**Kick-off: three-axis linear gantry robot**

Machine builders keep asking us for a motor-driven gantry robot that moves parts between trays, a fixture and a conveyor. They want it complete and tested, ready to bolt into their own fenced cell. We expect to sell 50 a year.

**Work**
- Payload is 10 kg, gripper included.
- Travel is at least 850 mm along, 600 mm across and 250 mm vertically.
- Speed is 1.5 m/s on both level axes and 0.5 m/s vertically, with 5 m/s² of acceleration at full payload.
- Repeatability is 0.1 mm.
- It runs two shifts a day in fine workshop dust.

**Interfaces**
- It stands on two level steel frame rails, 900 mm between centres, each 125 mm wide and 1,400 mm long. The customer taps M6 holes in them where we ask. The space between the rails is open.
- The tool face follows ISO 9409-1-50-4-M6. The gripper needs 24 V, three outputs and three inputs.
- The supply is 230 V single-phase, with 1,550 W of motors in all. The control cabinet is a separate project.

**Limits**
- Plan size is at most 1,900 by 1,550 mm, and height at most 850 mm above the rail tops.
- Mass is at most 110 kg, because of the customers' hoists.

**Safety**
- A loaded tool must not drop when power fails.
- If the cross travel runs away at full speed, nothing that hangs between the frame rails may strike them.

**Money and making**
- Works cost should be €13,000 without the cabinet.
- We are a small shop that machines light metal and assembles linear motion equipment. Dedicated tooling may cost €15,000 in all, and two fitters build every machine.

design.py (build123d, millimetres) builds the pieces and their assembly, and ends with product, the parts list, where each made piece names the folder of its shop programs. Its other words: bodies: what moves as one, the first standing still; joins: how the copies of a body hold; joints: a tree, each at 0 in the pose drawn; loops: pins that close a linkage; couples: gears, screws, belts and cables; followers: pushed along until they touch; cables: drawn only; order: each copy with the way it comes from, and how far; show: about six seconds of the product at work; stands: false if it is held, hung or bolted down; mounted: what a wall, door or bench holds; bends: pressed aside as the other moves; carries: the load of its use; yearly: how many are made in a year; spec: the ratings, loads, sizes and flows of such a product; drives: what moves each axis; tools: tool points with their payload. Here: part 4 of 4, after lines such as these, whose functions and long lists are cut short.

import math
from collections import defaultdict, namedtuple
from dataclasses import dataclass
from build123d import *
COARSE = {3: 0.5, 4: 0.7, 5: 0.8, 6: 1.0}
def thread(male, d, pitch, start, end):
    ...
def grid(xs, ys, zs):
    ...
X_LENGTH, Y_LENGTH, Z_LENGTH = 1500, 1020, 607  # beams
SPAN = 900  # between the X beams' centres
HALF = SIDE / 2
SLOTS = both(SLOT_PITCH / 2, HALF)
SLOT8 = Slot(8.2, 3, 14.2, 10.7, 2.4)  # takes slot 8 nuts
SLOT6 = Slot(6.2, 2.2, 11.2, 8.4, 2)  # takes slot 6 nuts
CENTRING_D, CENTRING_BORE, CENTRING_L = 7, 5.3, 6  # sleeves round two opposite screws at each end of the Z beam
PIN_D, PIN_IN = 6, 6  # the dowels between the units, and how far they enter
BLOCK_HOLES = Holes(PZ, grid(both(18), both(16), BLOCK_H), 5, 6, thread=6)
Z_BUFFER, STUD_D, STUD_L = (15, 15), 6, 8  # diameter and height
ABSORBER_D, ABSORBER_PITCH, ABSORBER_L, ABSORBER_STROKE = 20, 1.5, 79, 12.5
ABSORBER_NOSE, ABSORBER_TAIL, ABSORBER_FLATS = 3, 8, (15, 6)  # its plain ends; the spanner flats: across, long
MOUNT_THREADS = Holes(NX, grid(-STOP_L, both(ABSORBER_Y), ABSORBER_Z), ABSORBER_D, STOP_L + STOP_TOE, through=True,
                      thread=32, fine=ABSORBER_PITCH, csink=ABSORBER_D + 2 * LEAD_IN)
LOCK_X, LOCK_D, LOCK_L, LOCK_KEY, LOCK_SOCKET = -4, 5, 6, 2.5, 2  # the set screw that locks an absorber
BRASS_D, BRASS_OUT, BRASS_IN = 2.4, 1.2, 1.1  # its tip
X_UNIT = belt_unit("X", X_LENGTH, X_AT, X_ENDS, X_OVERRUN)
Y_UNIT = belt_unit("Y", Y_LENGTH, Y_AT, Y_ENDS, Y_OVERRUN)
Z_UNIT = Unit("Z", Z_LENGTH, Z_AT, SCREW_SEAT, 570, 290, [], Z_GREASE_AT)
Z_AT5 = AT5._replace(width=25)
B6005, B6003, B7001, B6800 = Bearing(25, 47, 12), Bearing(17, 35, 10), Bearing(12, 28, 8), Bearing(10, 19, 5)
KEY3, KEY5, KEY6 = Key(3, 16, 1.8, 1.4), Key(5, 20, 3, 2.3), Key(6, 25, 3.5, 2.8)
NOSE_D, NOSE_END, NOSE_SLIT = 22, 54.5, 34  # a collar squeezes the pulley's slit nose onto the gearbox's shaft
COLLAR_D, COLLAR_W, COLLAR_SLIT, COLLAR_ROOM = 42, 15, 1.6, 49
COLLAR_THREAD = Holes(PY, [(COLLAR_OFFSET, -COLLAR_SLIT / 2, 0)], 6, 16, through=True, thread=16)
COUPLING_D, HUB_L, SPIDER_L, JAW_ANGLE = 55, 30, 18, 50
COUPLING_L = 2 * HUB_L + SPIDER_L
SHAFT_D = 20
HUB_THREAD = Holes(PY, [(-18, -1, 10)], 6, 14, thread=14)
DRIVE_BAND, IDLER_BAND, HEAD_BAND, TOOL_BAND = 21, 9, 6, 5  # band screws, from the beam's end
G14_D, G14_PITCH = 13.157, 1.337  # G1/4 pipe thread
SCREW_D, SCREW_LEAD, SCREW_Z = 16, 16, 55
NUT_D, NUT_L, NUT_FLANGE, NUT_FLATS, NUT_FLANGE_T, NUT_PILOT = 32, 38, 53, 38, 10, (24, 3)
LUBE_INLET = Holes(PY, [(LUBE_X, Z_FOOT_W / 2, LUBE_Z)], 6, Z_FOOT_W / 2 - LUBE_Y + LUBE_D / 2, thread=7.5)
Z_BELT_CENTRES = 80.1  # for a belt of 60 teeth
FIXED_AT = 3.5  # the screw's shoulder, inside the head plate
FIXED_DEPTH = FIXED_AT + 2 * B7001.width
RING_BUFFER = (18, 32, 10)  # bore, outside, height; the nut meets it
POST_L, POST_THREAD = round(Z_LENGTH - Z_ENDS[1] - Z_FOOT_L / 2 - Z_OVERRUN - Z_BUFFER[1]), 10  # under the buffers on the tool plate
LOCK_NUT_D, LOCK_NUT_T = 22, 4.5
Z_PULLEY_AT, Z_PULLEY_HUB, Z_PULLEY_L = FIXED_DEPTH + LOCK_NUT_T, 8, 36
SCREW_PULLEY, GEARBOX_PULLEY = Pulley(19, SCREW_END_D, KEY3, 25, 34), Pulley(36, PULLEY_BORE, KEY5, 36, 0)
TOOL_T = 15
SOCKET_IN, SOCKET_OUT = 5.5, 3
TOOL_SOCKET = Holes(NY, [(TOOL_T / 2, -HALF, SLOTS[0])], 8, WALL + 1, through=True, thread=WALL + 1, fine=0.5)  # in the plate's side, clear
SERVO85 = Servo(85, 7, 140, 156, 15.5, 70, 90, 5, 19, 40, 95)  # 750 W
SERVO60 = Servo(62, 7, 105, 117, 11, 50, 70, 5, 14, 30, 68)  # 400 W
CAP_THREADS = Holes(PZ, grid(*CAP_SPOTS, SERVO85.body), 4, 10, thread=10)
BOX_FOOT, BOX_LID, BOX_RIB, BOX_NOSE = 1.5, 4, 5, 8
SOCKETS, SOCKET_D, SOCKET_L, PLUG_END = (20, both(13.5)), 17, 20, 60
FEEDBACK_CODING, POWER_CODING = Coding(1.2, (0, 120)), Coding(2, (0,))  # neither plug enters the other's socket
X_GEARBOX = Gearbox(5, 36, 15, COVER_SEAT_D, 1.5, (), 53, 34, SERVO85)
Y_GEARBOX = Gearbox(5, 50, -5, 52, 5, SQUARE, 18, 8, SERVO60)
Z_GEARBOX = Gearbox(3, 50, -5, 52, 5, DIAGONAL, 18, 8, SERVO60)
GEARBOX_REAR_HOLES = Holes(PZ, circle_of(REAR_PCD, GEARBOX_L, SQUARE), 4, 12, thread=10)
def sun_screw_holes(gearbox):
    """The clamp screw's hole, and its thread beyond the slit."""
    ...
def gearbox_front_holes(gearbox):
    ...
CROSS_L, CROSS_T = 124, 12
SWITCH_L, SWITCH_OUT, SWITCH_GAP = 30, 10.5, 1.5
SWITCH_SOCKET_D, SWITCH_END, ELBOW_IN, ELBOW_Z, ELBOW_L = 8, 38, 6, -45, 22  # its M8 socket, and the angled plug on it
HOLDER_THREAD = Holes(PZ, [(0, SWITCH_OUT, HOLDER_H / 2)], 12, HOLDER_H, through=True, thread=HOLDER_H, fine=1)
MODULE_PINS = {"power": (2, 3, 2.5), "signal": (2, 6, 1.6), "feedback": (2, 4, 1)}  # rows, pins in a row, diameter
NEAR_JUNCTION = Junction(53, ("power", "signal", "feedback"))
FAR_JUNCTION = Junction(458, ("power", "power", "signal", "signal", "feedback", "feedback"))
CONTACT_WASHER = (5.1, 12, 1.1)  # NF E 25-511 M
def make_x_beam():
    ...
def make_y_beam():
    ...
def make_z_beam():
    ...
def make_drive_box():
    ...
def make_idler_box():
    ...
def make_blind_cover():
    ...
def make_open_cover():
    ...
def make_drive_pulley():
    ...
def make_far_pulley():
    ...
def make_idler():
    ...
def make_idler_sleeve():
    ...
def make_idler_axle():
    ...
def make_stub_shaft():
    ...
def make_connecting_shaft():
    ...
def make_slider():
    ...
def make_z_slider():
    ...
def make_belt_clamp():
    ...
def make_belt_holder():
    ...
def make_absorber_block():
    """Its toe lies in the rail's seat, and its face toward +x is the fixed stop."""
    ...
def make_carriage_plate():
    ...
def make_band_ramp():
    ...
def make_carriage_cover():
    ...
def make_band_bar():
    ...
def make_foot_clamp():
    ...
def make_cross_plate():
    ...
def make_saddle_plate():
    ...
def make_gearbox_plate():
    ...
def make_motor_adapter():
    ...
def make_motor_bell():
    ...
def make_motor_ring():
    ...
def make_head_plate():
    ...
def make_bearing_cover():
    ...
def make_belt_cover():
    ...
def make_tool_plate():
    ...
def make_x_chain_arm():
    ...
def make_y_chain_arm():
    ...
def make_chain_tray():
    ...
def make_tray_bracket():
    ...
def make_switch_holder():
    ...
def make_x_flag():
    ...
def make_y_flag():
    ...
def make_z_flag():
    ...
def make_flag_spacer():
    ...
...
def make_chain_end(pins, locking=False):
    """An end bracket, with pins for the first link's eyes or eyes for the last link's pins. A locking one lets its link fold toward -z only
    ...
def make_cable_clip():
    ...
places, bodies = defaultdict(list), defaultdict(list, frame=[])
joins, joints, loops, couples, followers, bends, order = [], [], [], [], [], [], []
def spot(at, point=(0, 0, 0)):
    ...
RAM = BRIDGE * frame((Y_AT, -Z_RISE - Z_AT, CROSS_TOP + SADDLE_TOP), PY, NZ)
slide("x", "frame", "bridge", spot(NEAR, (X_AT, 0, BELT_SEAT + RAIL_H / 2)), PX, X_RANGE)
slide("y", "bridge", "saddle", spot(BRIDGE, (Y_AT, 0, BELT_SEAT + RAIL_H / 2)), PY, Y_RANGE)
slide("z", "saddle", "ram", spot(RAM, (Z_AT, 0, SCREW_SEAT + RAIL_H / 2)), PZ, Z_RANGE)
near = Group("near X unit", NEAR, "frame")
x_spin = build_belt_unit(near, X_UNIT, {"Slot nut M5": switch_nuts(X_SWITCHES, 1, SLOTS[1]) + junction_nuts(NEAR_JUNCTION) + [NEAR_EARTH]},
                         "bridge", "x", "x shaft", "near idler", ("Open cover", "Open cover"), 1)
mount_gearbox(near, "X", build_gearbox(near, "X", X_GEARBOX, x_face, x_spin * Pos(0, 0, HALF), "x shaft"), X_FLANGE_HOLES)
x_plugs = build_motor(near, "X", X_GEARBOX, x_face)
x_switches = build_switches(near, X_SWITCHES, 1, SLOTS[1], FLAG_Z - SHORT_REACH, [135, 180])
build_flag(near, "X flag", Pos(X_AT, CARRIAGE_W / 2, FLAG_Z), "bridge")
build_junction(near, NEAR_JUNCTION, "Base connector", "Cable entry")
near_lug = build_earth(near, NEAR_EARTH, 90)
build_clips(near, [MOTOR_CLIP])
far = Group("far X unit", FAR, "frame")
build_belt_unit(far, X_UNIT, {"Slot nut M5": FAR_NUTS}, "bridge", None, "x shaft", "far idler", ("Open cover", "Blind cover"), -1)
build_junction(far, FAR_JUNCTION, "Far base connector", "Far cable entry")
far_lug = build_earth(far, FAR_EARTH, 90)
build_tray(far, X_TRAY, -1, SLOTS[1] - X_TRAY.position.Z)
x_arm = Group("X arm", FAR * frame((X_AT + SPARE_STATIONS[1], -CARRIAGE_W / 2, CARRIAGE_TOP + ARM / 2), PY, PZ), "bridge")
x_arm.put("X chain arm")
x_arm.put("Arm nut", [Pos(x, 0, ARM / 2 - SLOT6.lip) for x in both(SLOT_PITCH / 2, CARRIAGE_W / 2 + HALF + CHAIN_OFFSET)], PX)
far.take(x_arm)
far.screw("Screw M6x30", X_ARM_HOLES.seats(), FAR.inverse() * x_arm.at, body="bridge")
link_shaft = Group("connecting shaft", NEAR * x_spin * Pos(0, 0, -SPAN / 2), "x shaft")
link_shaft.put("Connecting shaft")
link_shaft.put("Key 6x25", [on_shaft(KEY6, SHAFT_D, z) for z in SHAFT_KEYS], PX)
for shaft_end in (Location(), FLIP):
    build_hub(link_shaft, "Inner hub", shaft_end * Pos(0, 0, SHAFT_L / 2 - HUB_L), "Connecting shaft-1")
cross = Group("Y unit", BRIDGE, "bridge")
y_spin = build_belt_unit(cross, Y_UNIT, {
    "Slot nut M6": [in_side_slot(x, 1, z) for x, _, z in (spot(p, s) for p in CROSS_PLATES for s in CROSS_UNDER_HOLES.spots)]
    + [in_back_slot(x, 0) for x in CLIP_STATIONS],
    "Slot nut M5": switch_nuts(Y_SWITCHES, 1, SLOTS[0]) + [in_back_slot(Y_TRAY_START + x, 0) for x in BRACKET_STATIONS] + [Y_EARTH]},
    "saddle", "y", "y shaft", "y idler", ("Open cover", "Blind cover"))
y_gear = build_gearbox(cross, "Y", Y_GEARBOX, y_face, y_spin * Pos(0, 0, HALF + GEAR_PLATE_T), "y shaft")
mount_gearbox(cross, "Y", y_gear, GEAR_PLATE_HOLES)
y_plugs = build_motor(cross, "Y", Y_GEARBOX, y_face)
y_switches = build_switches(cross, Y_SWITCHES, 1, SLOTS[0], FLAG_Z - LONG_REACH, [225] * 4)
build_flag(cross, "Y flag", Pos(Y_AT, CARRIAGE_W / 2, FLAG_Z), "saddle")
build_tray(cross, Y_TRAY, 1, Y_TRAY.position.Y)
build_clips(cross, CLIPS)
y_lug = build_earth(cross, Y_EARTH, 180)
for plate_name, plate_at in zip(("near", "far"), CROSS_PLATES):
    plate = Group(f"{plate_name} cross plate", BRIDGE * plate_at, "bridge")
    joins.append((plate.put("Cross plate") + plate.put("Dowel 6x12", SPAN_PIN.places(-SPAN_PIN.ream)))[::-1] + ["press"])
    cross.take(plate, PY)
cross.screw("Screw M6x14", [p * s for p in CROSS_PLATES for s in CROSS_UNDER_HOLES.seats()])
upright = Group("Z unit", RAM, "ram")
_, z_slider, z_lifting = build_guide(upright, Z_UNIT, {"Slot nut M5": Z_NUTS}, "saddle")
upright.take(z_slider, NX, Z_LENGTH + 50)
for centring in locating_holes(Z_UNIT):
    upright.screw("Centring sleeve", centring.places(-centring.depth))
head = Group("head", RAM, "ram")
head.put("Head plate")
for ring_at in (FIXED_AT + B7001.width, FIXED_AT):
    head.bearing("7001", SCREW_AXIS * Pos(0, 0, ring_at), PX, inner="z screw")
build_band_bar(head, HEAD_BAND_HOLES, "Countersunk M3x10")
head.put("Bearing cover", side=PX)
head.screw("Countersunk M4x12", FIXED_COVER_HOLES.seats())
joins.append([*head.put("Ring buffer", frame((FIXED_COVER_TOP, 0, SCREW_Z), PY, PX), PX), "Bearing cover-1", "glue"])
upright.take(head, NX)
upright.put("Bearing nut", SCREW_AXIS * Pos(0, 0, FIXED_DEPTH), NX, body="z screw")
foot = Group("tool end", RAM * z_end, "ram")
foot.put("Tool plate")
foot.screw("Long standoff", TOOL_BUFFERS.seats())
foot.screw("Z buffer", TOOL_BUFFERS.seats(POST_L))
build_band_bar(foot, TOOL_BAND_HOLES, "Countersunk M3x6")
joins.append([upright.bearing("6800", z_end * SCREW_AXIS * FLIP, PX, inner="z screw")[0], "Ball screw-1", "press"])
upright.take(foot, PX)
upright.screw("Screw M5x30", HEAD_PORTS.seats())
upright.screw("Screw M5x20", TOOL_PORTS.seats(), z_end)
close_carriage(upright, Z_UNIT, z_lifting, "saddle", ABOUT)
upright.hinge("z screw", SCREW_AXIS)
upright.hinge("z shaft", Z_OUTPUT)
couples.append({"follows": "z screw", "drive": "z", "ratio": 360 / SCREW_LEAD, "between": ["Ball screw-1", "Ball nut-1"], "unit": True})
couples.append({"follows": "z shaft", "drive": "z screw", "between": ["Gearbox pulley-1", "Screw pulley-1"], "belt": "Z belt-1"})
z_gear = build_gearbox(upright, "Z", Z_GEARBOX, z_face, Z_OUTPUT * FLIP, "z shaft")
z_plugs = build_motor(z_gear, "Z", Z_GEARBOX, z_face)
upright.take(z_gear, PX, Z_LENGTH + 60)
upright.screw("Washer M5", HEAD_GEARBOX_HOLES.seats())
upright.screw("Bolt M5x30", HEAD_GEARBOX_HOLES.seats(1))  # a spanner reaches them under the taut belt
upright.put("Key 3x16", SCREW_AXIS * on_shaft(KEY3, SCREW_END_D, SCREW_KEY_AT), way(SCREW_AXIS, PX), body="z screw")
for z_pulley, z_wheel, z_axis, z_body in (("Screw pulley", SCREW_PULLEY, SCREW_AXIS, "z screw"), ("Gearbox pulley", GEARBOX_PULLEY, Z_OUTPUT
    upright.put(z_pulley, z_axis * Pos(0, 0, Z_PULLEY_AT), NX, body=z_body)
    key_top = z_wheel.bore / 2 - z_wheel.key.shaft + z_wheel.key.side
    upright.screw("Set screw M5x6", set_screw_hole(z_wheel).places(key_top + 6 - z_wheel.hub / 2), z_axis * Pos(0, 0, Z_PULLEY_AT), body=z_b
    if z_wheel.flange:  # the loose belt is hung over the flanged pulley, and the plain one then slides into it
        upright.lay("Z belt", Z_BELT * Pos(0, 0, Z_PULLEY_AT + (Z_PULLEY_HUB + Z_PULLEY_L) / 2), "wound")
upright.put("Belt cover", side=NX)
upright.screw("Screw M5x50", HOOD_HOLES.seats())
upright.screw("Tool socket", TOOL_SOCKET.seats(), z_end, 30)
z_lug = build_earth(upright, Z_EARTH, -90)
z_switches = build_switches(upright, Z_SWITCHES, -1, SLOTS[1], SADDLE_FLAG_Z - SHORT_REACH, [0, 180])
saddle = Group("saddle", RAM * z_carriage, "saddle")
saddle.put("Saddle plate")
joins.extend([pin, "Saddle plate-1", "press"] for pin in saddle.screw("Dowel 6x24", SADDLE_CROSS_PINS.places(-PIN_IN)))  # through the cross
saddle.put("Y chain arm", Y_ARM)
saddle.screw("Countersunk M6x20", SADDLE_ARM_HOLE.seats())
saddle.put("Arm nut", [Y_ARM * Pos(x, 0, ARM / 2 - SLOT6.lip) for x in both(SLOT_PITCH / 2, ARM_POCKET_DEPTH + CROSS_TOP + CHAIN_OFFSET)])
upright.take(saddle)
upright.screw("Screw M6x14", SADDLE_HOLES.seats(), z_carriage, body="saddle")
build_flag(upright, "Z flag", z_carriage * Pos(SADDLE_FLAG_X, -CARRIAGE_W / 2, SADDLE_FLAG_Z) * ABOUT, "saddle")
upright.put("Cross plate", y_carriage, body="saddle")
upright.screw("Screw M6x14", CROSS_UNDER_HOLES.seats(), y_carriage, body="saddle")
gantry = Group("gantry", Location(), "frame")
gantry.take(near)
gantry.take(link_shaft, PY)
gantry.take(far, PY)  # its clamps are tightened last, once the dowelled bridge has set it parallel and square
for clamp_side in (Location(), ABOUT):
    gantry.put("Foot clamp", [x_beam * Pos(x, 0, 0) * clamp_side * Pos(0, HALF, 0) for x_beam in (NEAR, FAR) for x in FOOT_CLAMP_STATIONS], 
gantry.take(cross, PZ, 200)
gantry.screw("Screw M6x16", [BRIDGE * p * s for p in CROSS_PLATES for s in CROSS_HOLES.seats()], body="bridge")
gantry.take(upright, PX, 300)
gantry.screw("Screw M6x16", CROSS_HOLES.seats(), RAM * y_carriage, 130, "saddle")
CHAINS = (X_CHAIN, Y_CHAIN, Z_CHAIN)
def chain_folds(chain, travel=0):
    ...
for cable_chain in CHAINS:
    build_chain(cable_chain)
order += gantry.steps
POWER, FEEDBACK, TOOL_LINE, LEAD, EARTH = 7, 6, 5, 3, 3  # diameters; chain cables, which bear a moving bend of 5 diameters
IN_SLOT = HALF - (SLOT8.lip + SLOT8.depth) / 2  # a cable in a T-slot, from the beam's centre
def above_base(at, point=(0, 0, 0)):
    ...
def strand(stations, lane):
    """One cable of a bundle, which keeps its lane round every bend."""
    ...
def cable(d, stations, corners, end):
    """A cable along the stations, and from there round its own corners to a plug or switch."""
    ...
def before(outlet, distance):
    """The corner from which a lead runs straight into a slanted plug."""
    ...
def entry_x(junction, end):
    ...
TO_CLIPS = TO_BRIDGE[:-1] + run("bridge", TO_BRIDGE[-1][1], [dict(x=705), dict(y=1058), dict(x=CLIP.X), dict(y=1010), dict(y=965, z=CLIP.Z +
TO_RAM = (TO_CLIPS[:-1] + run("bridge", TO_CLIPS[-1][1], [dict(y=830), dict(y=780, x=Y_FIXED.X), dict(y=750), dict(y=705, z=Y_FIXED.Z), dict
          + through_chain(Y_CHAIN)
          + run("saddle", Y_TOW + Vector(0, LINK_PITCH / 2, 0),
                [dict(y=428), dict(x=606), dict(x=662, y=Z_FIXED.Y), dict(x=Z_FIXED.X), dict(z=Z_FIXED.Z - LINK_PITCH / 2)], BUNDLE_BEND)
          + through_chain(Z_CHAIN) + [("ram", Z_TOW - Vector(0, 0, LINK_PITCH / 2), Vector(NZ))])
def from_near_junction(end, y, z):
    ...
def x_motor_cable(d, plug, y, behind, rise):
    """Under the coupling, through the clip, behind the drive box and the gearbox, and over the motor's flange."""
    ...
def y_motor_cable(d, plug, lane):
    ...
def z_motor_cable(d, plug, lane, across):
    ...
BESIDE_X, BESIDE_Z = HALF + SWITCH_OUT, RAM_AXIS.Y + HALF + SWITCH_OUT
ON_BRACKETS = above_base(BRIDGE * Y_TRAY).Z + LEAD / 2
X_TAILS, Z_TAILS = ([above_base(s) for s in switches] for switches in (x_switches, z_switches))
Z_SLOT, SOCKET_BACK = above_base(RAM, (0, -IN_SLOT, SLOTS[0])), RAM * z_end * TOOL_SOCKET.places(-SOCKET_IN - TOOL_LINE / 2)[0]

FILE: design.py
cables = [
    x_motor_cable(POWER, x_plugs[1], 57.5, -102, -164),
    x_motor_cable(FEEDBACK, x_plugs[0], 50, -93, -150),
    cable(LEAD, from_near_junction(1, 67, X_TAILS[0].Z), [before(x_switches[0], 6)], x_switches[0]),
    cable(LEAD, from_near_junction(1, 62, 33), [dict(x=198), dict(x=225, y=48, z=SLOTS[0]), dict(x=255, y=IN_SLOT), dict(x=X_TAILS[1].X - 75),
                                                dict(x=X_TAILS[1].X - 40, y=BESIDE_X), before(x_switches[1], 15)], x_switches[1]),
    y_motor_cable(POWER, y_plugs[1], (5, -7)),
    y_motor_cable(FEEDBACK, y_plugs[0], (-4, -7)),
    cable(LEAD, strand(TO_CLIPS, (-3.8, 9.7)), [dict(y=845), dict(y=835, z=120), before(y_switches[0], 6)], y_switches[0]),
    cable(LEAD, strand(TO_CLIPS, (-2, 7)), [dict(y=795), before(y_switches[1], 8)], y_switches[1]),
    cable(LEAD, strand(TO_CLIPS, (-6, 7)), [dict(y=770), dict(y=730, x=597, z=ON_BRACKETS), dict(y=185), before(y_switches[2], 8)], y_switches[2]),
    cable(LEAD, strand(TO_CLIPS, (-9.2, 4.8)), [dict(y=770), dict(y=730, x=601, z=ON_BRACKETS), dict(y=160), dict(y=125, z=122),
                                                before(y_switches[3], 6)], y_switches[3]),
    z_motor_cable(POWER, z_plugs[1], (-0.5, 1.7), 420),
    z_motor_cable(FEEDBACK, z_plugs[0], (6.5, 1), 430),
    cable(LEAD, strand(TO_RAM, (6, 7)), [dict(z=392), dict(x=833, y=452.5), dict(z=Z_TAILS[0].Z - 14), before(z_switches[0], 14)], z_switches[0]),
    cable(LEAD, strand(TO_RAM, (2, 7)), [dict(z=385), dict(x=842, y=446), dict(z=270), dict(z=240, x=Z_SLOT.X), dict(z=220, y=Z_SLOT.Y + 3.5),
                                         dict(z=20), dict(z=-10, y=BESIDE_Z), before(z_switches[1], 20)], z_switches[1]),
    cable(TOOL_LINE, strand(TO_RAM, (-7, 1)), [dict(z=362), dict(x=836, y=446), dict(z=335), dict(z=310, x=Z_SLOT.X), dict(z=280, y=above_base(SOCKET_BACK).Y)], SOCKET_BACK),
    cable(EARTH, from_near_junction(1, 48, 30), [dict(zip("xy", above_base(near_lug)))], near_lug),
    cable(EARTH, [("frame", Vector(entry_x(FAR_JUNCTION, -1), SPAN + 48, 30), None)], [dict(zip("xy", above_base(far_lug)))], far_lug),
    cable(EARTH, strand(TO_CLIPS, (0.5, -3.6)), [dict(y=835), dict(y=790, x=above_base(y_lug).X, z=above_base(y_lug).Z)], y_lug),
    cable(EARTH, strand(TO_RAM, (0, 10.5)), [dict(z=377), dict(x=829, y=451), dict(z=225), dict(y=above_base(z_lug).Y, z=above_base(z_lug).Z)], z_lug),
]

# ---------------------------------------------------------------- a pick-and-place cycle
CYCLE = [((-380, -220, 90), 10), ((-380, -220, -150), 11), ((-380, -220, 90), 11),
         ((400, 260, 90), 15), ((400, 260, -150), 11), ((400, 260, 90), 11), ((0, 0, 0), 10)]  # x, y, z; twelfths of a second


def cycle():
    """The axes follow smooth ramps, and the chains roll with them."""
    moves, start = [], (0, 0, 0)
    for goal, ticks in CYCLE:
        for tick in range(1, ticks + 1):
            move = {}
            for chain, a, b in zip(CHAINS, start, goal):
                move[chain.axis] = a + (b - a) * (1 - math.cos(math.pi * tick / ticks)) / 2
                drawn = chain_folds(chain)
                move |= {name: fold - drawn[name] for name, fold in chain_folds(chain, move[chain.axis]).items()}
            moves.append({"move": move, "seconds": 1 / 12, "steady": True})
        start = goal
    return moves


# ================================================================ parts list
def made(name, material, finish, **more):
    return {name: {"folder": name.lower().replace(" ", "_"), "material": material, "finish": finish, **more}}


def bought(name, material, finish, grams, **more):
    return {"bought": name, "material": material, "finish": finish, "grams": round(grams, 1), **more}


def axial_thread(male, d, z0, z1, pitch=None):
    return [thread(male, d, pitch or COARSE[d], (0, 0, z0), (0, 0, z1))]


def unit_pieces(unit):
    guide = f"profile rail and carriage 20, standard, {unit.rail:g} long, 17.8 kN"
    return {f"{unit.axis} rail": bought(guide, "bearing steel", "ground steel", 2.21 * unit.rail),
            f"{unit.axis} ball block": bought(guide, "bearing steel", "ground steel", 300, threads=BLOCK_HOLES.threads()),
            f"{unit.axis} magnet strip": bought(f"self-adhesive magnetic strip 8 x 1.5, {unit.length} long", "bonded ferrite", "black plastic", 0.044 * unit.length),
            f"{unit.axis} band": bought(f"stainless cover band 46 x 0.2, punched, for a beam of {unit.length}", "stainless spring steel 301",
                                        "stainless steel", 0.075 * unit.length, flexible=True)}


def drive_pieces(axis, gearbox, motor, gear_grams, motor_grams):
    gear = f"planetary gearbox 70, {gearbox.ratio}:1, 40 N m, keyed shaft 16, clamp hub {gearbox.servo.shaft}"
    tapped = GEARBOX_REAR_HOLES.threads() + gearbox_front_holes(gearbox).threads()
    sockets = [thread(True, SOCKET_D, 1, (x, y, -SOCKET_L), (x, y, -BOX_NOSE)) for x, y, _ in grid(*SOCKETS, 0)]
    return {f"{axis} gear housing": bought(gear, "steel", "aluminium" if axis == "X" else "#3c5a9e paint", 0.62 * gear_grams, threads=tapped),
            f"{axis} planet carrier": bought(gear, "steel", "ground steel", 0.22 * gear_grams),
            f"{axis} sun shaft": bought(gear, "steel", "ground steel", 0.16 * gear_grams, threads=sun_screw_holes(gearbox)[1].threads()),
            f"{axis} motor stator": bought(motor, "steel", "#2e2e2e paint", 0.52 * motor_grams, threads=CAP_THREADS.threads() if axis == "X" else []),
            f"{axis} motor rotor": bought(motor, "steel", "ground steel", 0.26 * motor_grams),
            f"{axis} motor flange": bought(motor, "aluminium", "aluminium" if axis == "X" else "#2e2e2e paint", 0.05 * motor_grams),
            f"{axis} motor cap": bought(motor, "aluminium", "aluminium", 0.08 * motor_grams),
            f"{axis} motor rating plate": bought(motor, "aluminium", "white paint", 1.5),
            f"{axis} encoder": bought(motor, "PBT", "black plastic", 0.01 * motor_grams),
            f"{axis} connector box": bought(motor, "zinc", "#85837b paint", 0.08 * motor_grams, threads=sockets)}


def connector_pieces(junction, housing, entry):
    power, signal, feedback = (junction.modules.count(module) for module in MODULE_PINS)
    name = (f"keyed modular heavy-duty connector, male, in a surface housing with strain-relief grommets and earth terminal: "
            f"{power} x 6 pins 400 V 16 A, {signal} x 12 pins for 24 V, {feedback} x 8 screened pins")
    return {housing: bought(name, "aluminium", "#9a9c9c paint", 115 + 40 * len(junction.modules)), entry: bought(name, "rubber", "black rubber", 2.5)}


ALU, PROFILE, STEEL = "aluminium 6061-T6", "aluminium 6063-T6", "steel C45"
ANODISED, PALE = "#cfcdc8 anodised aluminium", "#e2dfd6 anodised aluminium"
COUPLING = f"jaw coupling {COUPLING_D} x {COUPLING_L}, clamp hubs, bores {SHAFT_D} keyed, 60 N m"
BALL_SCREW = "ball screw and nut 16 x 16, thread 610 long, ends machined to order, 7.1 kN"
ABSORBER = f"industrial shock absorber M{ABSORBER_D} x {ABSORBER_PITCH}, stroke {ABSORBER_STROKE}, 41 N m"
TIPPED_SCREW = f"set screw with brass tip M{LOCK_D} x {LOCK_L}, socket {LOCK_KEY}"
FIXED_BEARING = "angular contact ball bearing 7001, 12 x 28 x 8, sealed"

if __name__ == "__main__":
    def copies(name, piece):
        return [place * piece for place in places[name]]

    assembly = Compound(children=[
        *copies("X beam", make_x_beam()),  # X beam
        *copies("Y beam", make_y_beam()),  # Y beam
        *copies("Z beam", make_z_beam()),  # Z beam
        *copies("Slider", make_slider()),  # Slider
        *copies("X chain arm", make_x_chain_arm()),  # X chain arm
        *copies("Y chain arm", make_y_chain_arm()),  # Y chain arm
        *copies("Drive box", make_drive_box()),  # Drive box
        *copies("Idler box", make_idler_box()),  # Idler box
        *copies("Open cover", make_open_cover()),  # Open cover
        *copies("Blind cover", make_blind_cover()),  # Blind cover
        *copies("Idler", make_idler()),  # Idler
        *copies("Z slider", make_z_slider()),  # Z slider
        *copies("Belt clamp", make_belt_clamp()),  # Belt clamp
        *copies("Belt holder", make_belt_holder()),  # Belt holder
        *copies("Carriage plate", make_carriage_plate()),  # Carriage plate
        *copies("Foot clamp", make_foot_clamp()),  # Foot clamp
        *copies("Cross plate", make_cross_plate()),  # Cross plate
        *copies("Saddle plate", make_saddle_plate()),  # Saddle plate
        *copies("Gearbox plate", make_gearbox_plate()),  # Gearbox plate
        *copies("Motor adapter", make_motor_adapter()),  # Motor adapter
        *copies("Motor bell", make_motor_bell()),  # Motor bell
        *copies("Motor ring", make_motor_ring()),  # Motor ring
        *copies("Head plate", make_head_plate()),  # Head plate
        *copies("Bearing cover", make_bearing_cover()),  # Bearing cover

        *copies("Belt cover", make_belt_cover()),  # Belt cover
        *copies("Tool plate", make_tool_plate()),  # Tool plate
        *copies("Switch holder", make_switch_holder()),  # Switch holder
        *copies("Drive pulley", make_drive_pulley()),  # Drive pulley
        *copies("Far pulley", make_far_pulley()),  # Far pulley
        *copies("Idler sleeve", make_idler_sleeve()),  # Idler sleeve
        *copies("Idler axle", make_idler_axle()),  # Idler axle
        *copies("Stub shaft", make_stub_shaft()),  # Stub shaft
        *copies("Connecting shaft", make_connecting_shaft()),  # Connecting shaft
        *copies("Band ramp", make_band_ramp()),  # Band ramp
        *copies("Carriage cover", make_carriage_cover()),  # Carriage cover
        *copies("Chain tray", make_chain_tray()),  # Chain tray
        *copies("Band bar", make_band_bar()),  # Band bar
        *copies("Tray bracket", make_tray_bracket()),  # Tray bracket
        *copies("X flag", make_x_flag()),  # X flag
        *copies("Y flag", make_y_flag()),  # Y flag
        *copies("Z flag", make_z_flag()),  # Z flag
        *copies("Flag spacer", make_flag_spacer()),  # Flag spacer
        *copies("Absorber block", make_absorber_block()),  # Absorber block
        *copies("X rail", make_rail(X_UNIT)),  # X rail
        *copies("X ball block", make_ball_block()),  # X ball block
        *copies("X magnet strip", make_magnet_strip(X_UNIT)),  # X magnet strip
        *copies("X band", make_band(X_UNIT, DRIVE_BAND, IDLER_BAND)),  # X band
        *copies("X belt", make_long_belt(X_UNIT)),  # X belt
        *copies("X gear housing", make_gear_housing(X_GEARBOX)),  # X gear housing
        *copies("X planet carrier", make_planet_carrier(X_GEARBOX)),  # X planet carrier
        *copies("X sun shaft", make_sun_shaft(X_GEARBOX)),  # X sun shaft
        *copies("X motor stator", make_motor_stator(SERVO85)),  # X motor stator
        *copies("X motor rotor", make_motor_rotor(SERVO85)),  # X motor rotor
        *copies("X motor flange", make_motor_flange(SERVO85)),  # X motor flange
        *copies("X motor cap", make_motor_cap(SERVO85)),  # X motor cap
        *copies("X motor rating plate", make_rating_plate(SERVO85)),  # X motor rating plate
        *copies("X encoder", make_ring(SERVO85.shaft + 0.2, 36, 8)),  # X encoder
        *copies("X connector box", make_connector_box()),  # X connector box
        *copies("Y rail", make_rail(Y_UNIT)),  # Y rail
        *copies("Y ball block", make_ball_block()),  # Y ball block
        *copies("Y magnet strip", make_magnet_strip(Y_UNIT)),  # Y magnet strip
        *copies("Y band", make_band(Y_UNIT, DRIVE_BAND, IDLER_BAND)),  # Y band
        *copies("Y belt", make_long_belt(Y_UNIT)),  # Y belt
        *copies("Y gear housing", make_gear_housing(Y_GEARBOX)),  # Y gear housing
        *copies("Y planet carrier", make_planet_carrier(Y_GEARBOX)),  # Y planet carrier
        *copies("Y sun shaft", make_sun_shaft(Y_GEARBOX)),  # Y sun shaft
        *copies("Y motor stator", make_motor_stator(SERVO60)),  # Y motor stator
        *copies("Y motor rotor", make_motor_rotor(SERVO60)),  # Y motor rotor
        *copies("Y motor flange", make_motor_flange(SERVO60)),  # Y motor flange
        *copies("Y motor cap", make_motor_cap(SERVO60)),  # Y motor cap
        *copies("Y motor rating plate", make_rating_plate(SERVO60)),  # Y motor rating plate
        *copies("Y encoder", make_ring(SERVO60.shaft + 0.2, 36, 8)),  # Y encoder
        *copies("Y connector box", make_connector_box()),  # Y connector box
        *copies("Z rail", make_rail(Z_UNIT)),  # Z rail
        *copies("Z ball block", make_ball_block()),  # Z ball block
        *copies("Z magnet strip", make_magnet_strip(Z_UNIT)),  # Z magnet strip
        *copies("Z band", make_band(Z_UNIT, HEAD_BAND, TOOL_BAND)),  # Z band
        *copies("Z belt", make_belt(Z_AT5, (SCREW_PULLEY.teeth, GEARBOX_PULLEY.teeth), Z_BELT_CENTRES)),  # Z belt
        *copies("Z gear housing", make_gear_housing(Z_GEARBOX)),  # Z gear housing
        *copies("Z planet carrier", make_planet_carrier(Z_GEARBOX)),  # Z planet carrier
        *copies("Z sun shaft", make_sun_shaft(Z_GEARBOX)),  # Z sun shaft
        *copies("Z motor stator", make_motor_stator(SERVO60)),  # Z motor stator
        *copies("Z motor rotor", make_motor_rotor(SERVO60)),  # Z motor rotor
        *copies("Z motor flange", make_motor_flange(SERVO60)),  # Z motor flange
        *copies("Z motor cap", make_motor_cap(SERVO60)),  # Z motor cap
        *copies("Z motor rating plate", make_rating_plate(SERVO60)),  # Z motor rating plate
        *copies("Z encoder", make_ring(SERVO60.shaft + 0.2, 36, 8)),  # Z encoder
        *copies("Z connector box", make_connector_box()),  # Z connector box
        *copies("Z brake", make_ring(SERVO60.shaft + 0.2, 44, 20)),  # Z brake
        *copies("Screw pulley", make_z_pulley(SCREW_PULLEY)),  # Screw pulley
        *copies("Gearbox pulley", make_z_pulley(GEARBOX_PULLEY)),  # Gearbox pulley
        *copies("Ball screw", make_ball_screw()),  # Ball screw
        *copies("Ball nut", make_ball_nut()),  # Ball nut
        *copies("Bearing nut", make_bearing_nut()),  # Bearing nut
        *copies("Inner ring 6005", make_inner_ring(B6005)),  # Inner ring 6005
        *copies("Outer ring 6005", make_outer_ring(B6005)),  # Outer ring 6005
        *copies("Inner ring 6003", make_inner_ring(B6003)),  # Inner ring 6003
        *copies("Outer ring 6003", make_outer_ring(B6003)),  # Outer ring 6003
        *copies("Inner ring 7001", make_inner_ring(B7001)),  # Inner ring 7001
        *copies("Outer ring 7001", make_outer_ring(B7001)),  # Outer ring 7001
        *copies("Inner ring 6800", make_inner_ring(B6800)),  # Inner ring 6800
        *copies("Outer ring 6800", make_outer_ring(B6800)),  # Outer ring 6800
        *copies("Circlip 17", make_shaft_circlip()),  # Circlip 17
        *copies("Clamp collar", make_clamp_collar()),  # Clamp collar
        *copies("Outer hub", make_coupling_hub()),  # Outer hub
        *copies("Inner hub", make_coupling_hub()),  # Inner hub
        *copies("Coupling spider", make_coupling_spider()),  # Coupling spider
        *copies("Key 3x16", make_key(KEY3)),  # Key 3x16
        *copies("Key 5x20", make_key(KEY5)),  # Key 5x20
        *copies("Key 6x25", make_key(KEY6)),  # Key 6x25
        *copies("Slot nut M5", make_slot_nut(SLOT8, 5)),  # Slot nut M5
        *copies("Slot nut M6", make_slot_nut(SLOT8, 6)),  # Slot nut M6
        *copies("Arm nut", make_slot_nut(SLOT6, 5)),  # Arm nut
        *copies("Z buffer", make_buffer(*Z_BUFFER)),  # Z buffer
        *copies("Ring buffer", make_ring(*RING_BUFFER)),  # Ring buffer
        *copies("Shock absorber", make_absorber_body()),  # Shock absorber
        *copies("Absorber rod", make_absorber_rod()),  # Absorber rod
        *copies("Tipped set screw", make_tipped_set_screw()),  # Tipped set screw
        *copies("Brass tip", make_brass_tip()),  # Brass tip
        *copies("Long standoff", make_standoff(POST_L)),  # Long standoff
        *copies("Port plug", make_port_plug()),  # Port plug
        *copies("Grease plug", make_grease_plug()),  # Grease plug
        *copies("Grease nipple", make_grease_nipple()),  # Grease nipple
        *copies("Chain link", make_chain_link()),  # Chain link
        *copies("Chain anchor", make_chain_end(pins=True)),  # Chain anchor
        *copies("Chain tow end", make_chain_end(pins=False)),  # Chain tow end
        *copies("Locking anchor", make_chain_end(pins=True, locking=True)),  # Locking anchor
        *copies("Locking tow end", make_chain_end(pins=False, locking=True)),  # Locking tow end
        *copies("Cable clip", make_cable_clip()),  # Cable clip
        *copies("Limit switch", make_switch()),  # Limit switch
        *copies("Switch nut", make_nut(12, 15, 2.5)),  # Switch nut
        *copies("Switch plug", make_switch_plug()),  # Switch plug
        *copies("Motor plug", make_motor_plug(POWER_CODING)),  # Motor plug
        *copies("Encoder plug", make_motor_plug(FEEDBACK_CODING)),  # Encoder plug
        *copies("Tool socket", make_tool_socket()),  # Tool socket
        *copies("Base connector", make_base_connector(NEAR_JUNCTION)),  # Base connector
        *copies("Cable entry", make_cable_entry()),  # Cable entry
        *copies("Far base connector", make_base_connector(FAR_JUNCTION)),  # Far base connector
        *copies("Far cable entry", make_cable_entry()),  # Far cable entry
        *copies("Earth lug", make_earth_lug()),  # Earth lug
        *copies("Contact washer", make_ring(*CONTACT_WASHER)),  # Contact washer
        *copies("Dowel", make_dowel(4, 12)),  # Dowel
        *copies("Dowel 6x12", make_dowel(PIN_D, 2 * PIN_IN)),  # Dowel 6x12
        *copies("Dowel 6x24", make_dowel(PIN_D, 2 * PIN_IN + CROSS_T)),  # Dowel 6x24
        *copies("Centring sleeve", make_ring(CENTRING_BORE, CENTRING_D - 0.02, CENTRING_L)),  # Centring sleeve
        *copies("Stud M4", make_stud()),  # Stud M4
        *copies("Nut M4", make_lock_nut(4, 7, 3.2, 5)),  # Nut M4
        *copies("Nut M5", make_lock_nut(5, 8, 4.7, 6.2)),  # Nut M5
        *copies("Washer M5", make_ring(5.3, 10, 1)),  # Washer M5
        *copies("Washer M6", make_ring(6.4, 12, 1.6)),  # Washer M6
        *copies("Bolt M5x30", make_bolt(5, 30, 8, 3.5)),  # Bolt M5x30
        *copies("Button screw M6x12", make_screw("ISO7380", 6, 12)),  # Button screw M6x12
        *copies("Button screw M5x14", make_screw("ISO7380", 5, 14)),  # Button screw M5x14
        *copies("Button screw M5x12", make_screw("ISO7380", 5, 12)),  # Button screw M5x12
        *copies("Countersunk M3x6", make_screw("ISO10642", 3, 6)),  # Countersunk M3x6
        *copies("Countersunk M3x10", make_screw("ISO10642", 3, 10)),  # Countersunk M3x10
        *copies("Countersunk M4x12", make_screw("ISO10642", 4, 12)),  # Countersunk M4x12
        *copies("Countersunk M5x10", make_screw("ISO10642", 5, 10)),  # Countersunk M5x10
        *copies("Countersunk M5x12", make_screw("ISO10642", 5, 12)),  # Countersunk M5x12
        *copies("Countersunk M6x20", make_screw("ISO10642", 6, 20)),  # Countersunk M6x20
        *copies("Screw M3x12", make_screw("ISO4762", 3, 12)),  # Screw M3x12
        *copies("Screw M4x12", make_screw("ISO4762", 4, 12)),  # Screw M4x12
        *copies("Screw M4x14", make_screw("ISO4762", 4, 14)),  # Screw M4x14
        *copies("Screw M4x20", make_screw("ISO4762", 4, 20)),  # Screw M4x20
        *copies("Screw M4x30", make_screw("ISO4762", 4, 30)),  # Screw M4x30
        *copies("Screw M5x10", make_screw("ISO4762", 5, 10)),  # Screw M5x10
        *copies("Screw M5x12", make_screw("ISO4762", 5, 12)),  # Screw M5x12
        *copies("Screw M5x14", make_screw("ISO4762", 5, 14)),  # Screw M5x14
        *copies("Screw M5x16", make_screw("ISO4762", 5, 16)),  # Screw M5x16
        *copies("Screw M5x20", make_screw("ISO4762", 5, 20)),  # Screw M5x20
        *copies("Screw M5x30", make_screw("ISO4762", 5, 30)),  # Screw M5x30
        *copies("Screw M5x50", make_screw("ISO4762", 5, 50)),  # Screw M5x50
        *copies("Screw M5x65", make_screw("ISO4762", 5, 65)),  # Screw M5x65
        *copies("Screw M6x14", make_screw("ISO4762", 6, 14)),  # Screw M6x14
        *copies("Screw M6x16", make_screw("ISO4762", 6, 16)),  # Screw M6x16
        *copies("Screw M6x20", make_screw("ISO4762", 6, 20)),  # Screw M6x20
        *copies("Screw M6x30", make_screw("ISO4762", 6, 30)),  # Screw M6x30
        *copies("Screw M6x70", make_screw("ISO4762", 6, 70)),  # Screw M6x70
        *copies("Set screw M5x6", make_screw("ISO4026", 5, 6)),  # Set screw M5x6
    ])

product = {
    "name": "Three-axis linear gantry robot",
    "yearly": 50,
    "pieces": {
        **made("X beam", PROFILE, ANODISED),
        **made("Y beam", PROFILE, ANODISED),
        **made("Z beam", PROFILE, ANODISED),
        **made("Slider", ALU, ANODISED),
        **made("X chain arm", PROFILE, ANODISED),
        **made("Y chain arm", PROFILE, ANODISED),
        **made("Drive box", ALU, PALE),
        **made("Idler box", ALU, PALE),
        **made("Open cover", ALU, ANODISED),
        **made("Blind cover", ALU, ANODISED),
        **made("Idler", ALU, ANODISED),
        **made("Z slider", ALU, ANODISED),
        **made("Belt clamp", ALU, ANODISED),
        **made("Belt holder", ALU, ANODISED),
        **made("Carriage plate", ALU, ANODISED),
        **made("Foot clamp", ALU, ANODISED),
        **made("Cross plate", ALU, ANODISED),
        **made("Saddle plate", ALU, ANODISED),
        **made("Gearbox plate", ALU, PALE),
        **made("Motor adapter", ALU, ANODISED),
        **made("Motor bell", ALU, ANODISED),
        **made("Motor ring", ALU, "#3a3a3a anodised aluminium"),
        **made("Head plate", ALU, PALE),
        **made("Bearing cover", ALU, ANODISED),
        **made("Belt cover", ALU, PALE),
        **made("Tool plate", ALU, ANODISED),
        **made("Switch holder", ALU, ANODISED, threads=HOLDER_THREAD.threads()),
        **made("Drive pulley", STEEL, "blackened steel"),
        **made("Far pulley", STEEL, "blackened steel"),
        **made("Idler sleeve", STEEL, "blackened steel"),
        **made("Idler axle", STEEL, "blackened steel"),
        **made("Stub shaft", STEEL, "blackened steel"),
        **made("Connecting shaft", "stainless steel 303", "stainless steel"),
        **made("Band ramp", "acetal (POM)", "black plastic"),
        **made("Carriage cover", "acetal (POM)", "black plastic"),
        **made("Chain tray", "steel DC01", "#4a4947 paint"),
        **made("Band bar", "mild steel S235", "zinc steel"),
        **made("Tray bracket", "mild steel S235", "zinc steel"),
        **made("X flag", "mild steel S235", "zinc steel"),
        **made("Y flag", "mild steel S235", "zinc steel"),
        **made("Z flag", "mild steel S235", "zinc steel"),
        **made("Flag spacer", "steel DC01", "zinc steel"),
        **made("Absorber block", ALU, ANODISED, threads=MOUNT_THREADS.threads()),
        **unit_pieces(X_UNIT), **unit_pieces(Y_UNIT), **unit_pieces(Z_UNIT),
        **drive_pieces("X", X_GEARBOX, "servo motor 85, 230 V 750 W, 2.4 N m, 7.2 N m peak, with encoder", 1900, 3900),
        **drive_pieces("Y", Y_GEARBOX, "servo motor 60, 230 V 400 W, 1.27 N m, 3.8 N m peak, with encoder", 1800, 1500),
        **drive_pieces("Z", Z_GEARBOX, Z_MOTOR := "servo motor 60, 230 V 400 W, 1.27 N m, 3.8 N m peak, with encoder and 24 V brake 1.4 N m", 1800, 1500),
        "Z brake": bought(Z_MOTOR, "steel", "blackened steel", 220),
        "X belt": bought("timing belt AT5, 32 wide, steel cords, open, 3170 long", "TPU", "#e6e3d3 plastic", 342, flexible=True),
        "Y belt": bought("timing belt AT5, 32 wide, steel cords, open, 2210 long", "TPU", "#e6e3d3 plastic", 238, flexible=True),
        "Z belt": bought("timing belt AT5, 25 wide, steel cords, endless, 300 long, 60 teeth", "TPU", "#e6e3d3 plastic", 25, flexible=True),
        **{name: bought(f"timing pulley AT5, {wheel.teeth} teeth, 25 mm belt, bore {wheel.bore}, keyway", "aluminium 6061", "aluminium", grams, threads=set_screw_hole(wheel).threads())
           for name, wheel, grams in (("Screw pulley", SCREW_PULLEY, 50), ("Gearbox pulley", GEARBOX_PULLEY, 180))},
        "Ball screw": bought(BALL_SCREW, "bearing steel", "bright steel", 950, threads=axial_thread(True, SCREW_D, -Z_LENGTH, FIXED_AT, SCREW_LEAD)
                             + axial_thread(True, B7001.bore, FIXED_DEPTH - 1.5, Z_PULLEY_AT, 1)),
        "Ball nut": bought(BALL_SCREW, "bearing steel", "grey steel", 228, threads=axial_thread(False, SCREW_D, 2, NUT_L - 3, SCREW_LEAD)),
        "Bearing nut": bought("slotted bearing lock nut M12x1, self-locking", "steel", "blackened steel", 8, threads=axial_thread(False, B7001.bore, 0, LOCK_NUT_T, 1)),
        **{f"{ring} ring {size}": {"bought": f"BEARING {size}"} for size in (6005, 6003, 6800) for ring in ("Inner", "Outer")},
        "Inner ring 7001": bought(FIXED_BEARING, "bearing steel", "ground steel", 7),
        "Outer ring 7001": bought(FIXED_BEARING, "bearing steel", "ground steel", 14),
        "Circlip 17": bought("shaft circlip DIN 471 17 x 1, groove 16.2 x 1.1", "spring steel", "blackened spring steel", 0.8, flexible=True),
        "Clamp collar": bought(f"slit clamp collar {NOSE_D} x {COLLAR_D} x {COLLAR_W}, steel, for an M6 screw", STEEL, "blackened steel", 105, threads=COLLAR_THREAD.threads()),
        "Outer hub": bought(COUPLING, "aluminium", "aluminium", 190, threads=HUB_THREAD.threads()),
        "Inner hub": bought(COUPLING, "aluminium", "aluminium", 190, threads=HUB_THREAD.threads()),
        "Coupling spider": bought("spider 98 Shore A for a jaw coupling 55", "TPU", "#a52a50 plastic", 25),
        **{f"Key {k.side}x{k.length}": bought(f"parallel key DIN6885 A {k.side} x {k.side} x {k.length}, steel C45", STEEL, "bright steel", 0.0074 * k.side ** 2 * k.length)
           for k in (KEY3, KEY5, KEY6)},
        **{f"Slot nut M{d}": bought(f"T-slot nut for profile, slot 8, M{d}, drop-in with ball, steel", "mild steel", "zinc steel", 14,
                                    threads=axial_thread(False, d, 1.2, -6.4)) for d in (5, 6)},
        "Arm nut": bought("T-slot nut for profile, slot 6, M5, drop-in with ball, steel", "mild steel", "zinc steel", 6.4, threads=axial_thread(False, 5, 0.9, -5)),
        "Z buffer": bought(f"polyurethane buffer {Z_BUFFER[0]} x {Z_BUFFER[1]}, 90 Shore A, stud M{STUD_D} x {STUD_L}", "TPU", "black rubber", 7,
                           threads=axial_thread(True, STUD_D, 0, -STUD_L)),
        "Ring buffer": bought("polyurethane buffer ring 32 x 18 x 10, 70 Shore A", "TPU", "black rubber", 6.6),
        "Shock absorber": bought(ABSORBER, "steel", "blackened steel", 133,
                                 threads=axial_thread(True, ABSORBER_D, -ABSORBER_NOSE, ABSORBER_TAIL - ABSORBER_L, ABSORBER_PITCH)),
        "Absorber rod": bought(ABSORBER, "hardened steel", "chrome", 16.4),
        "Tipped set screw": bought(TIPPED_SCREW, "steel, 45H", "blackened steel", 0.5, threads=axial_thread(True, LOCK_D, BRASS_OUT, LOCK_L)),
        "Brass tip": bought(TIPPED_SCREW, "brass", "brass", 0.1),
        "Long standoff": bought(f"male-female hexagon standoff M{STUD_D} x {POST_L} + {STUD_L}, 10 across flats, steel", "mild steel", "zinc steel", 0.66 * POST_L,
                                threads=axial_thread(True, STUD_D, 0, -STUD_L) + axial_thread(False, STUD_D, POST_L, POST_L - POST_THREAD)),
        "Grease nipple": bought("flush grease nipple DIN 3405 A, M6", "mild steel", "zinc steel", 1.8, threads=axial_thread(True, LUBE_INLET.d, 0, -5.5)),
        "Port plug": bought("screw plug DIN908 G1/4, steel, hexagon socket 6", "mild steel S235", "zinc steel", 16.1, threads=axial_thread(True, G14_D, -2, -12, G14_PITCH)),
        "Grease plug": bought("hole plug 22 mm, flat head 26.5, panel 0.8 to 3.2", "pa66", "black plastic", 1.6),
        "Chain link": bought("energy chain link, pitch 34.5, inside 42 x 27, radius 50", "PA6-GF30", "black plastic", 22),
        "Chain anchor": bought("energy chain end bracket with pins, pivoting, inside 42", "PA6-GF30", "#3d3d3b plastic", 13),
        "Chain tow end": bought("energy chain end bracket with eyes, pivoting, inside 42", "PA6-GF30", "#3d3d3b plastic", 15),
        "Locking anchor": bought("energy chain end bracket with pins, locking, inside 42", "PA6-GF30", "black plastic", 16),
        "Locking tow end": bought("energy chain end bracket with eyes, locking, inside 42", "PA6-GF30", "black plastic", 18),
        "Cable clip": bought("nylon cable clamp for a bundle of 24, one M6 hole", "PA6", "black plastic", 2.4),
        "Limit switch": bought("inductive proximity switch M12 x 38, 24 V PNP, normally closed, range 4, with an M8 socket", "brass", "nickel", 18,
                               threads=axial_thread(True, HOLDER_THREAD.d, 0, -SWITCH_L, 1) + axial_thread(True, SWITCH_SOCKET_D, -SWITCH_L, -SWITCH_END, 1)),
        "Switch plug": bought("keyed angled sensor plug M8, 3 poles, moulded on its lead", "PA6", "black plastic", 5,
                              threads=axial_thread(False, SWITCH_SOCKET_D, ELBOW_IN - SWITCH_END, -SWITCH_END, 1)),
        "Switch nut": bought("hex lock nut M12x1, 15 across flats, 2.5 high", "brass", "nickel", 1.9, threads=axial_thread(False, HOLDER_THREAD.d, 0, 2.5, 1)),
        "Motor plug": bought("keyed servo plug M17, 630 V 14 A", "zinc", "nickel", 25, threads=axial_thread(False, SOCKET_D, -SOCKET_L, -10, 1)),
        "Encoder plug": bought("keyed servo signal plug M17, screened, 60 V 3.6 A", "zinc", "nickel", 25, threads=axial_thread(False, SOCKET_D, -SOCKET_L, -10, 1)),
        "Tool socket": bought("keyed socket M8, 8 pins, screw-in, 30 V 1.5 A", "brass", "nickel", 4, threads=axial_thread(True, TOOL_SOCKET.d, 0, -SOCKET_IN, TOOL_SOCKET.pitch)),
        **connector_pieces(NEAR_JUNCTION, "Base connector", "Cable entry"),
        **connector_pieces(FAR_JUNCTION, "Far base connector", "Far cable entry"),
        "Earth lug": bought("crimp ring terminal M5, blue, 1.5-2.5 mm2", "copper, tinned", "tin", 0.9),
        "Contact washer": bought("earthing contact washer with points, NF E 25-511 M, M5", "spring steel", "zinc steel", 0.8),
        "Dowel": {"bought": "ISO2338 4x12"},
        "Dowel 6x12": {"bought": "ISO2338 6x12"},
        "Dowel 6x24": {"bought": "ISO2338 6x24"},
        "Centring sleeve": bought(f"centring sleeve {CENTRING_D} x {CENTRING_BORE} x {CENTRING_L}, ground", "stainless steel 303", "ground steel", 0.8),
        "Stud M4": {"bought": "STUD M4x12"},
        "Nut M4": {"bought": "ISO10511 M4"},
        "Nut M5": {"bought": "ISO7040 M5"},
        "Bolt M5x30": {"bought": "ISO4017 M5x30"},
        "Washer M5": {"bought": "ISO7089 M5"},
        "Washer M6": {"bought": "ISO7089 M6"},
        # Screws go in with medium thread locker. The tension screws, which only the belt pulls tight, have a polyamide patch.
        **{name: {"bought": f"{standard} {name.split()[-1]}", "finish": "stainless steel" if name == "Screw M6x70" else "blackened steel"}
           for kind, standard in (("Screw M", "ISO4762"), ("Button screw", "ISO7380"), ("Countersunk", "ISO10642"), ("Set screw", "ISO4026"))
           for name in places if name.startswith(kind)},
    },
    "bodies": bodies,
    "joins": joins,
    "joints": joints,
    "loops": loops,
    "couples": couples,
    "followers": followers,
    "bends": bends,
    # X: 2.4 N m x 5 x 0.97 on a radius of 23.9, at 3000 rpm. 57 kg with payload and rotor at 5 m/s2, and 185 N of friction, ask 470 N.
    # Y: 1.27 N m likewise. 29 kg and 92 N ask 237 N.
    # Z: 1.27 N m x 3 x 19 / 36 x 0.83 on a lead of 16, 505 mm/s at 3000 rpm. Weight and payload ask 215 N, and 56 kg with the rotor at 5 m/s2
    # make it 495 N. The brake holds 870 N. The belt bears 445 N on eight teeth: the motor's peak is 380 N in it, the ram's weight 35 N.
    # X's motor could bring 1450 N; its drive is limited to 1050 N, for the hold of the belt ends.
    # Overtravel, braking at peak force 3 ms after a switch trips: X stops from 1500 mm/s within 58 of the stroke's end, Z from 500 mm/s within 6.5.
    # Y is down to 250 mm/s 42 after its slowing switch, and then stops within 2.8. So X stops short of its shock absorbers, Z of its buffers and Y of its fixed stops.
    # If X or Y runs away, its shock absorbers stop it without help from the switches or the drive.
    "drives": [{"joint": "x", "by": ["X motor stator-1", "X motor rotor-1"], "rated": 480, "peak": 1050, "speed": 1500},
               {"joint": "y", "by": ["Y motor stator-1", "Y motor rotor-1"], "rated": 255, "peak": 770, "speed": 1500},
               {"joint": "z", "by": ["Z motor stator-1", "Z motor rotor-1"], "rated": 655, "peak": 1960, "speed": 500, "brake": True}],
    "tools": [{"on": "Tool plate-1", "at": spot(RAM, (Z_LENGTH + TOOL_T, 0, HALF)), "payload_kg": 10}],
    # The cabinet is left out; it plugs into the two base connectors, whose sizes differ. Each motor has a power module (3 of 6 pins) and each
    # encoder a screened one (6 of 8). Near signal module: two switches (4 of 12). Far ones: six switches and the brake (10 of 12); the tool (8 of 12).
    # 230 V AC, 10 A: 16 A breaker, type B residual current device, filter and two contactors, to three servo drives on a 325 V link with a braking resistor.
    # 24 V DC, 5 A: switch-mode supply, to controller, safety relay, switches (1 A fuse), Z brake (0.4 A, 1 A fuse) and tool (1.5 A fuse).
    # 5 V, 0.3 A: from each drive to its encoder.
    # X motor 4.8 A, 14 A peak: drive X (15 A peak, its torque limited to 5.2 N m for 1050 N at the belts), near connector, power cable 4 x 0.75 mm2; its encoder by the feedback cable.
    # Y motor 2.8 A, 8.4 A peak: drive Y (9 A peak), far connector, X chain, power cable 4 x 0.5 mm2; its encoder by the feedback cable.
    # Z motor 2.8 A, 8.4 A peak: drive Z (9 A peak), far connector, all three chains, power cable 4 x 0.5 mm2 with a pair
    # for the brake, which drive Z's brake output releases; its encoder by the feedback cable.
    # Six limit switches and Y's two slowing switches, 24 V: each by a plugged three-core lead to its drive's inputs.
    # Tool socket: 24 V, 0 V, three controller outputs and three inputs, by the eight-core tool line. The chains have room for a gripper's hose.
    # Stop button and the fence's door switch: two-channel safety relay, which stops the axes, takes the drives' torque off,
    # opens the contactors and lets the brake close.
    # Earth: each motor by the fourth core of its power cable, each beam by a 1.5 mm2 wire to a screw of its own.
    "cables": cables,
    "order": order,
    "show": cycle(),
    "carries": [{"on": ["Tool plate-1"], "newtons": 100}],
    "stands": False,  # the user's M6 screws clamp it to a frame 350 high or more, inside a fence; the ram reaches below z = 0
    "mounted": ["X beam-1", "X beam-2"] + [f"Foot clamp-{k + 1}" for k in range(len(places["Foot clamp"]))],
    "spec": {"grams": 97000,
             "volts": 230, "watts": 1550, "mates": [["Tool plate-1", "PCD 50"]]},
}
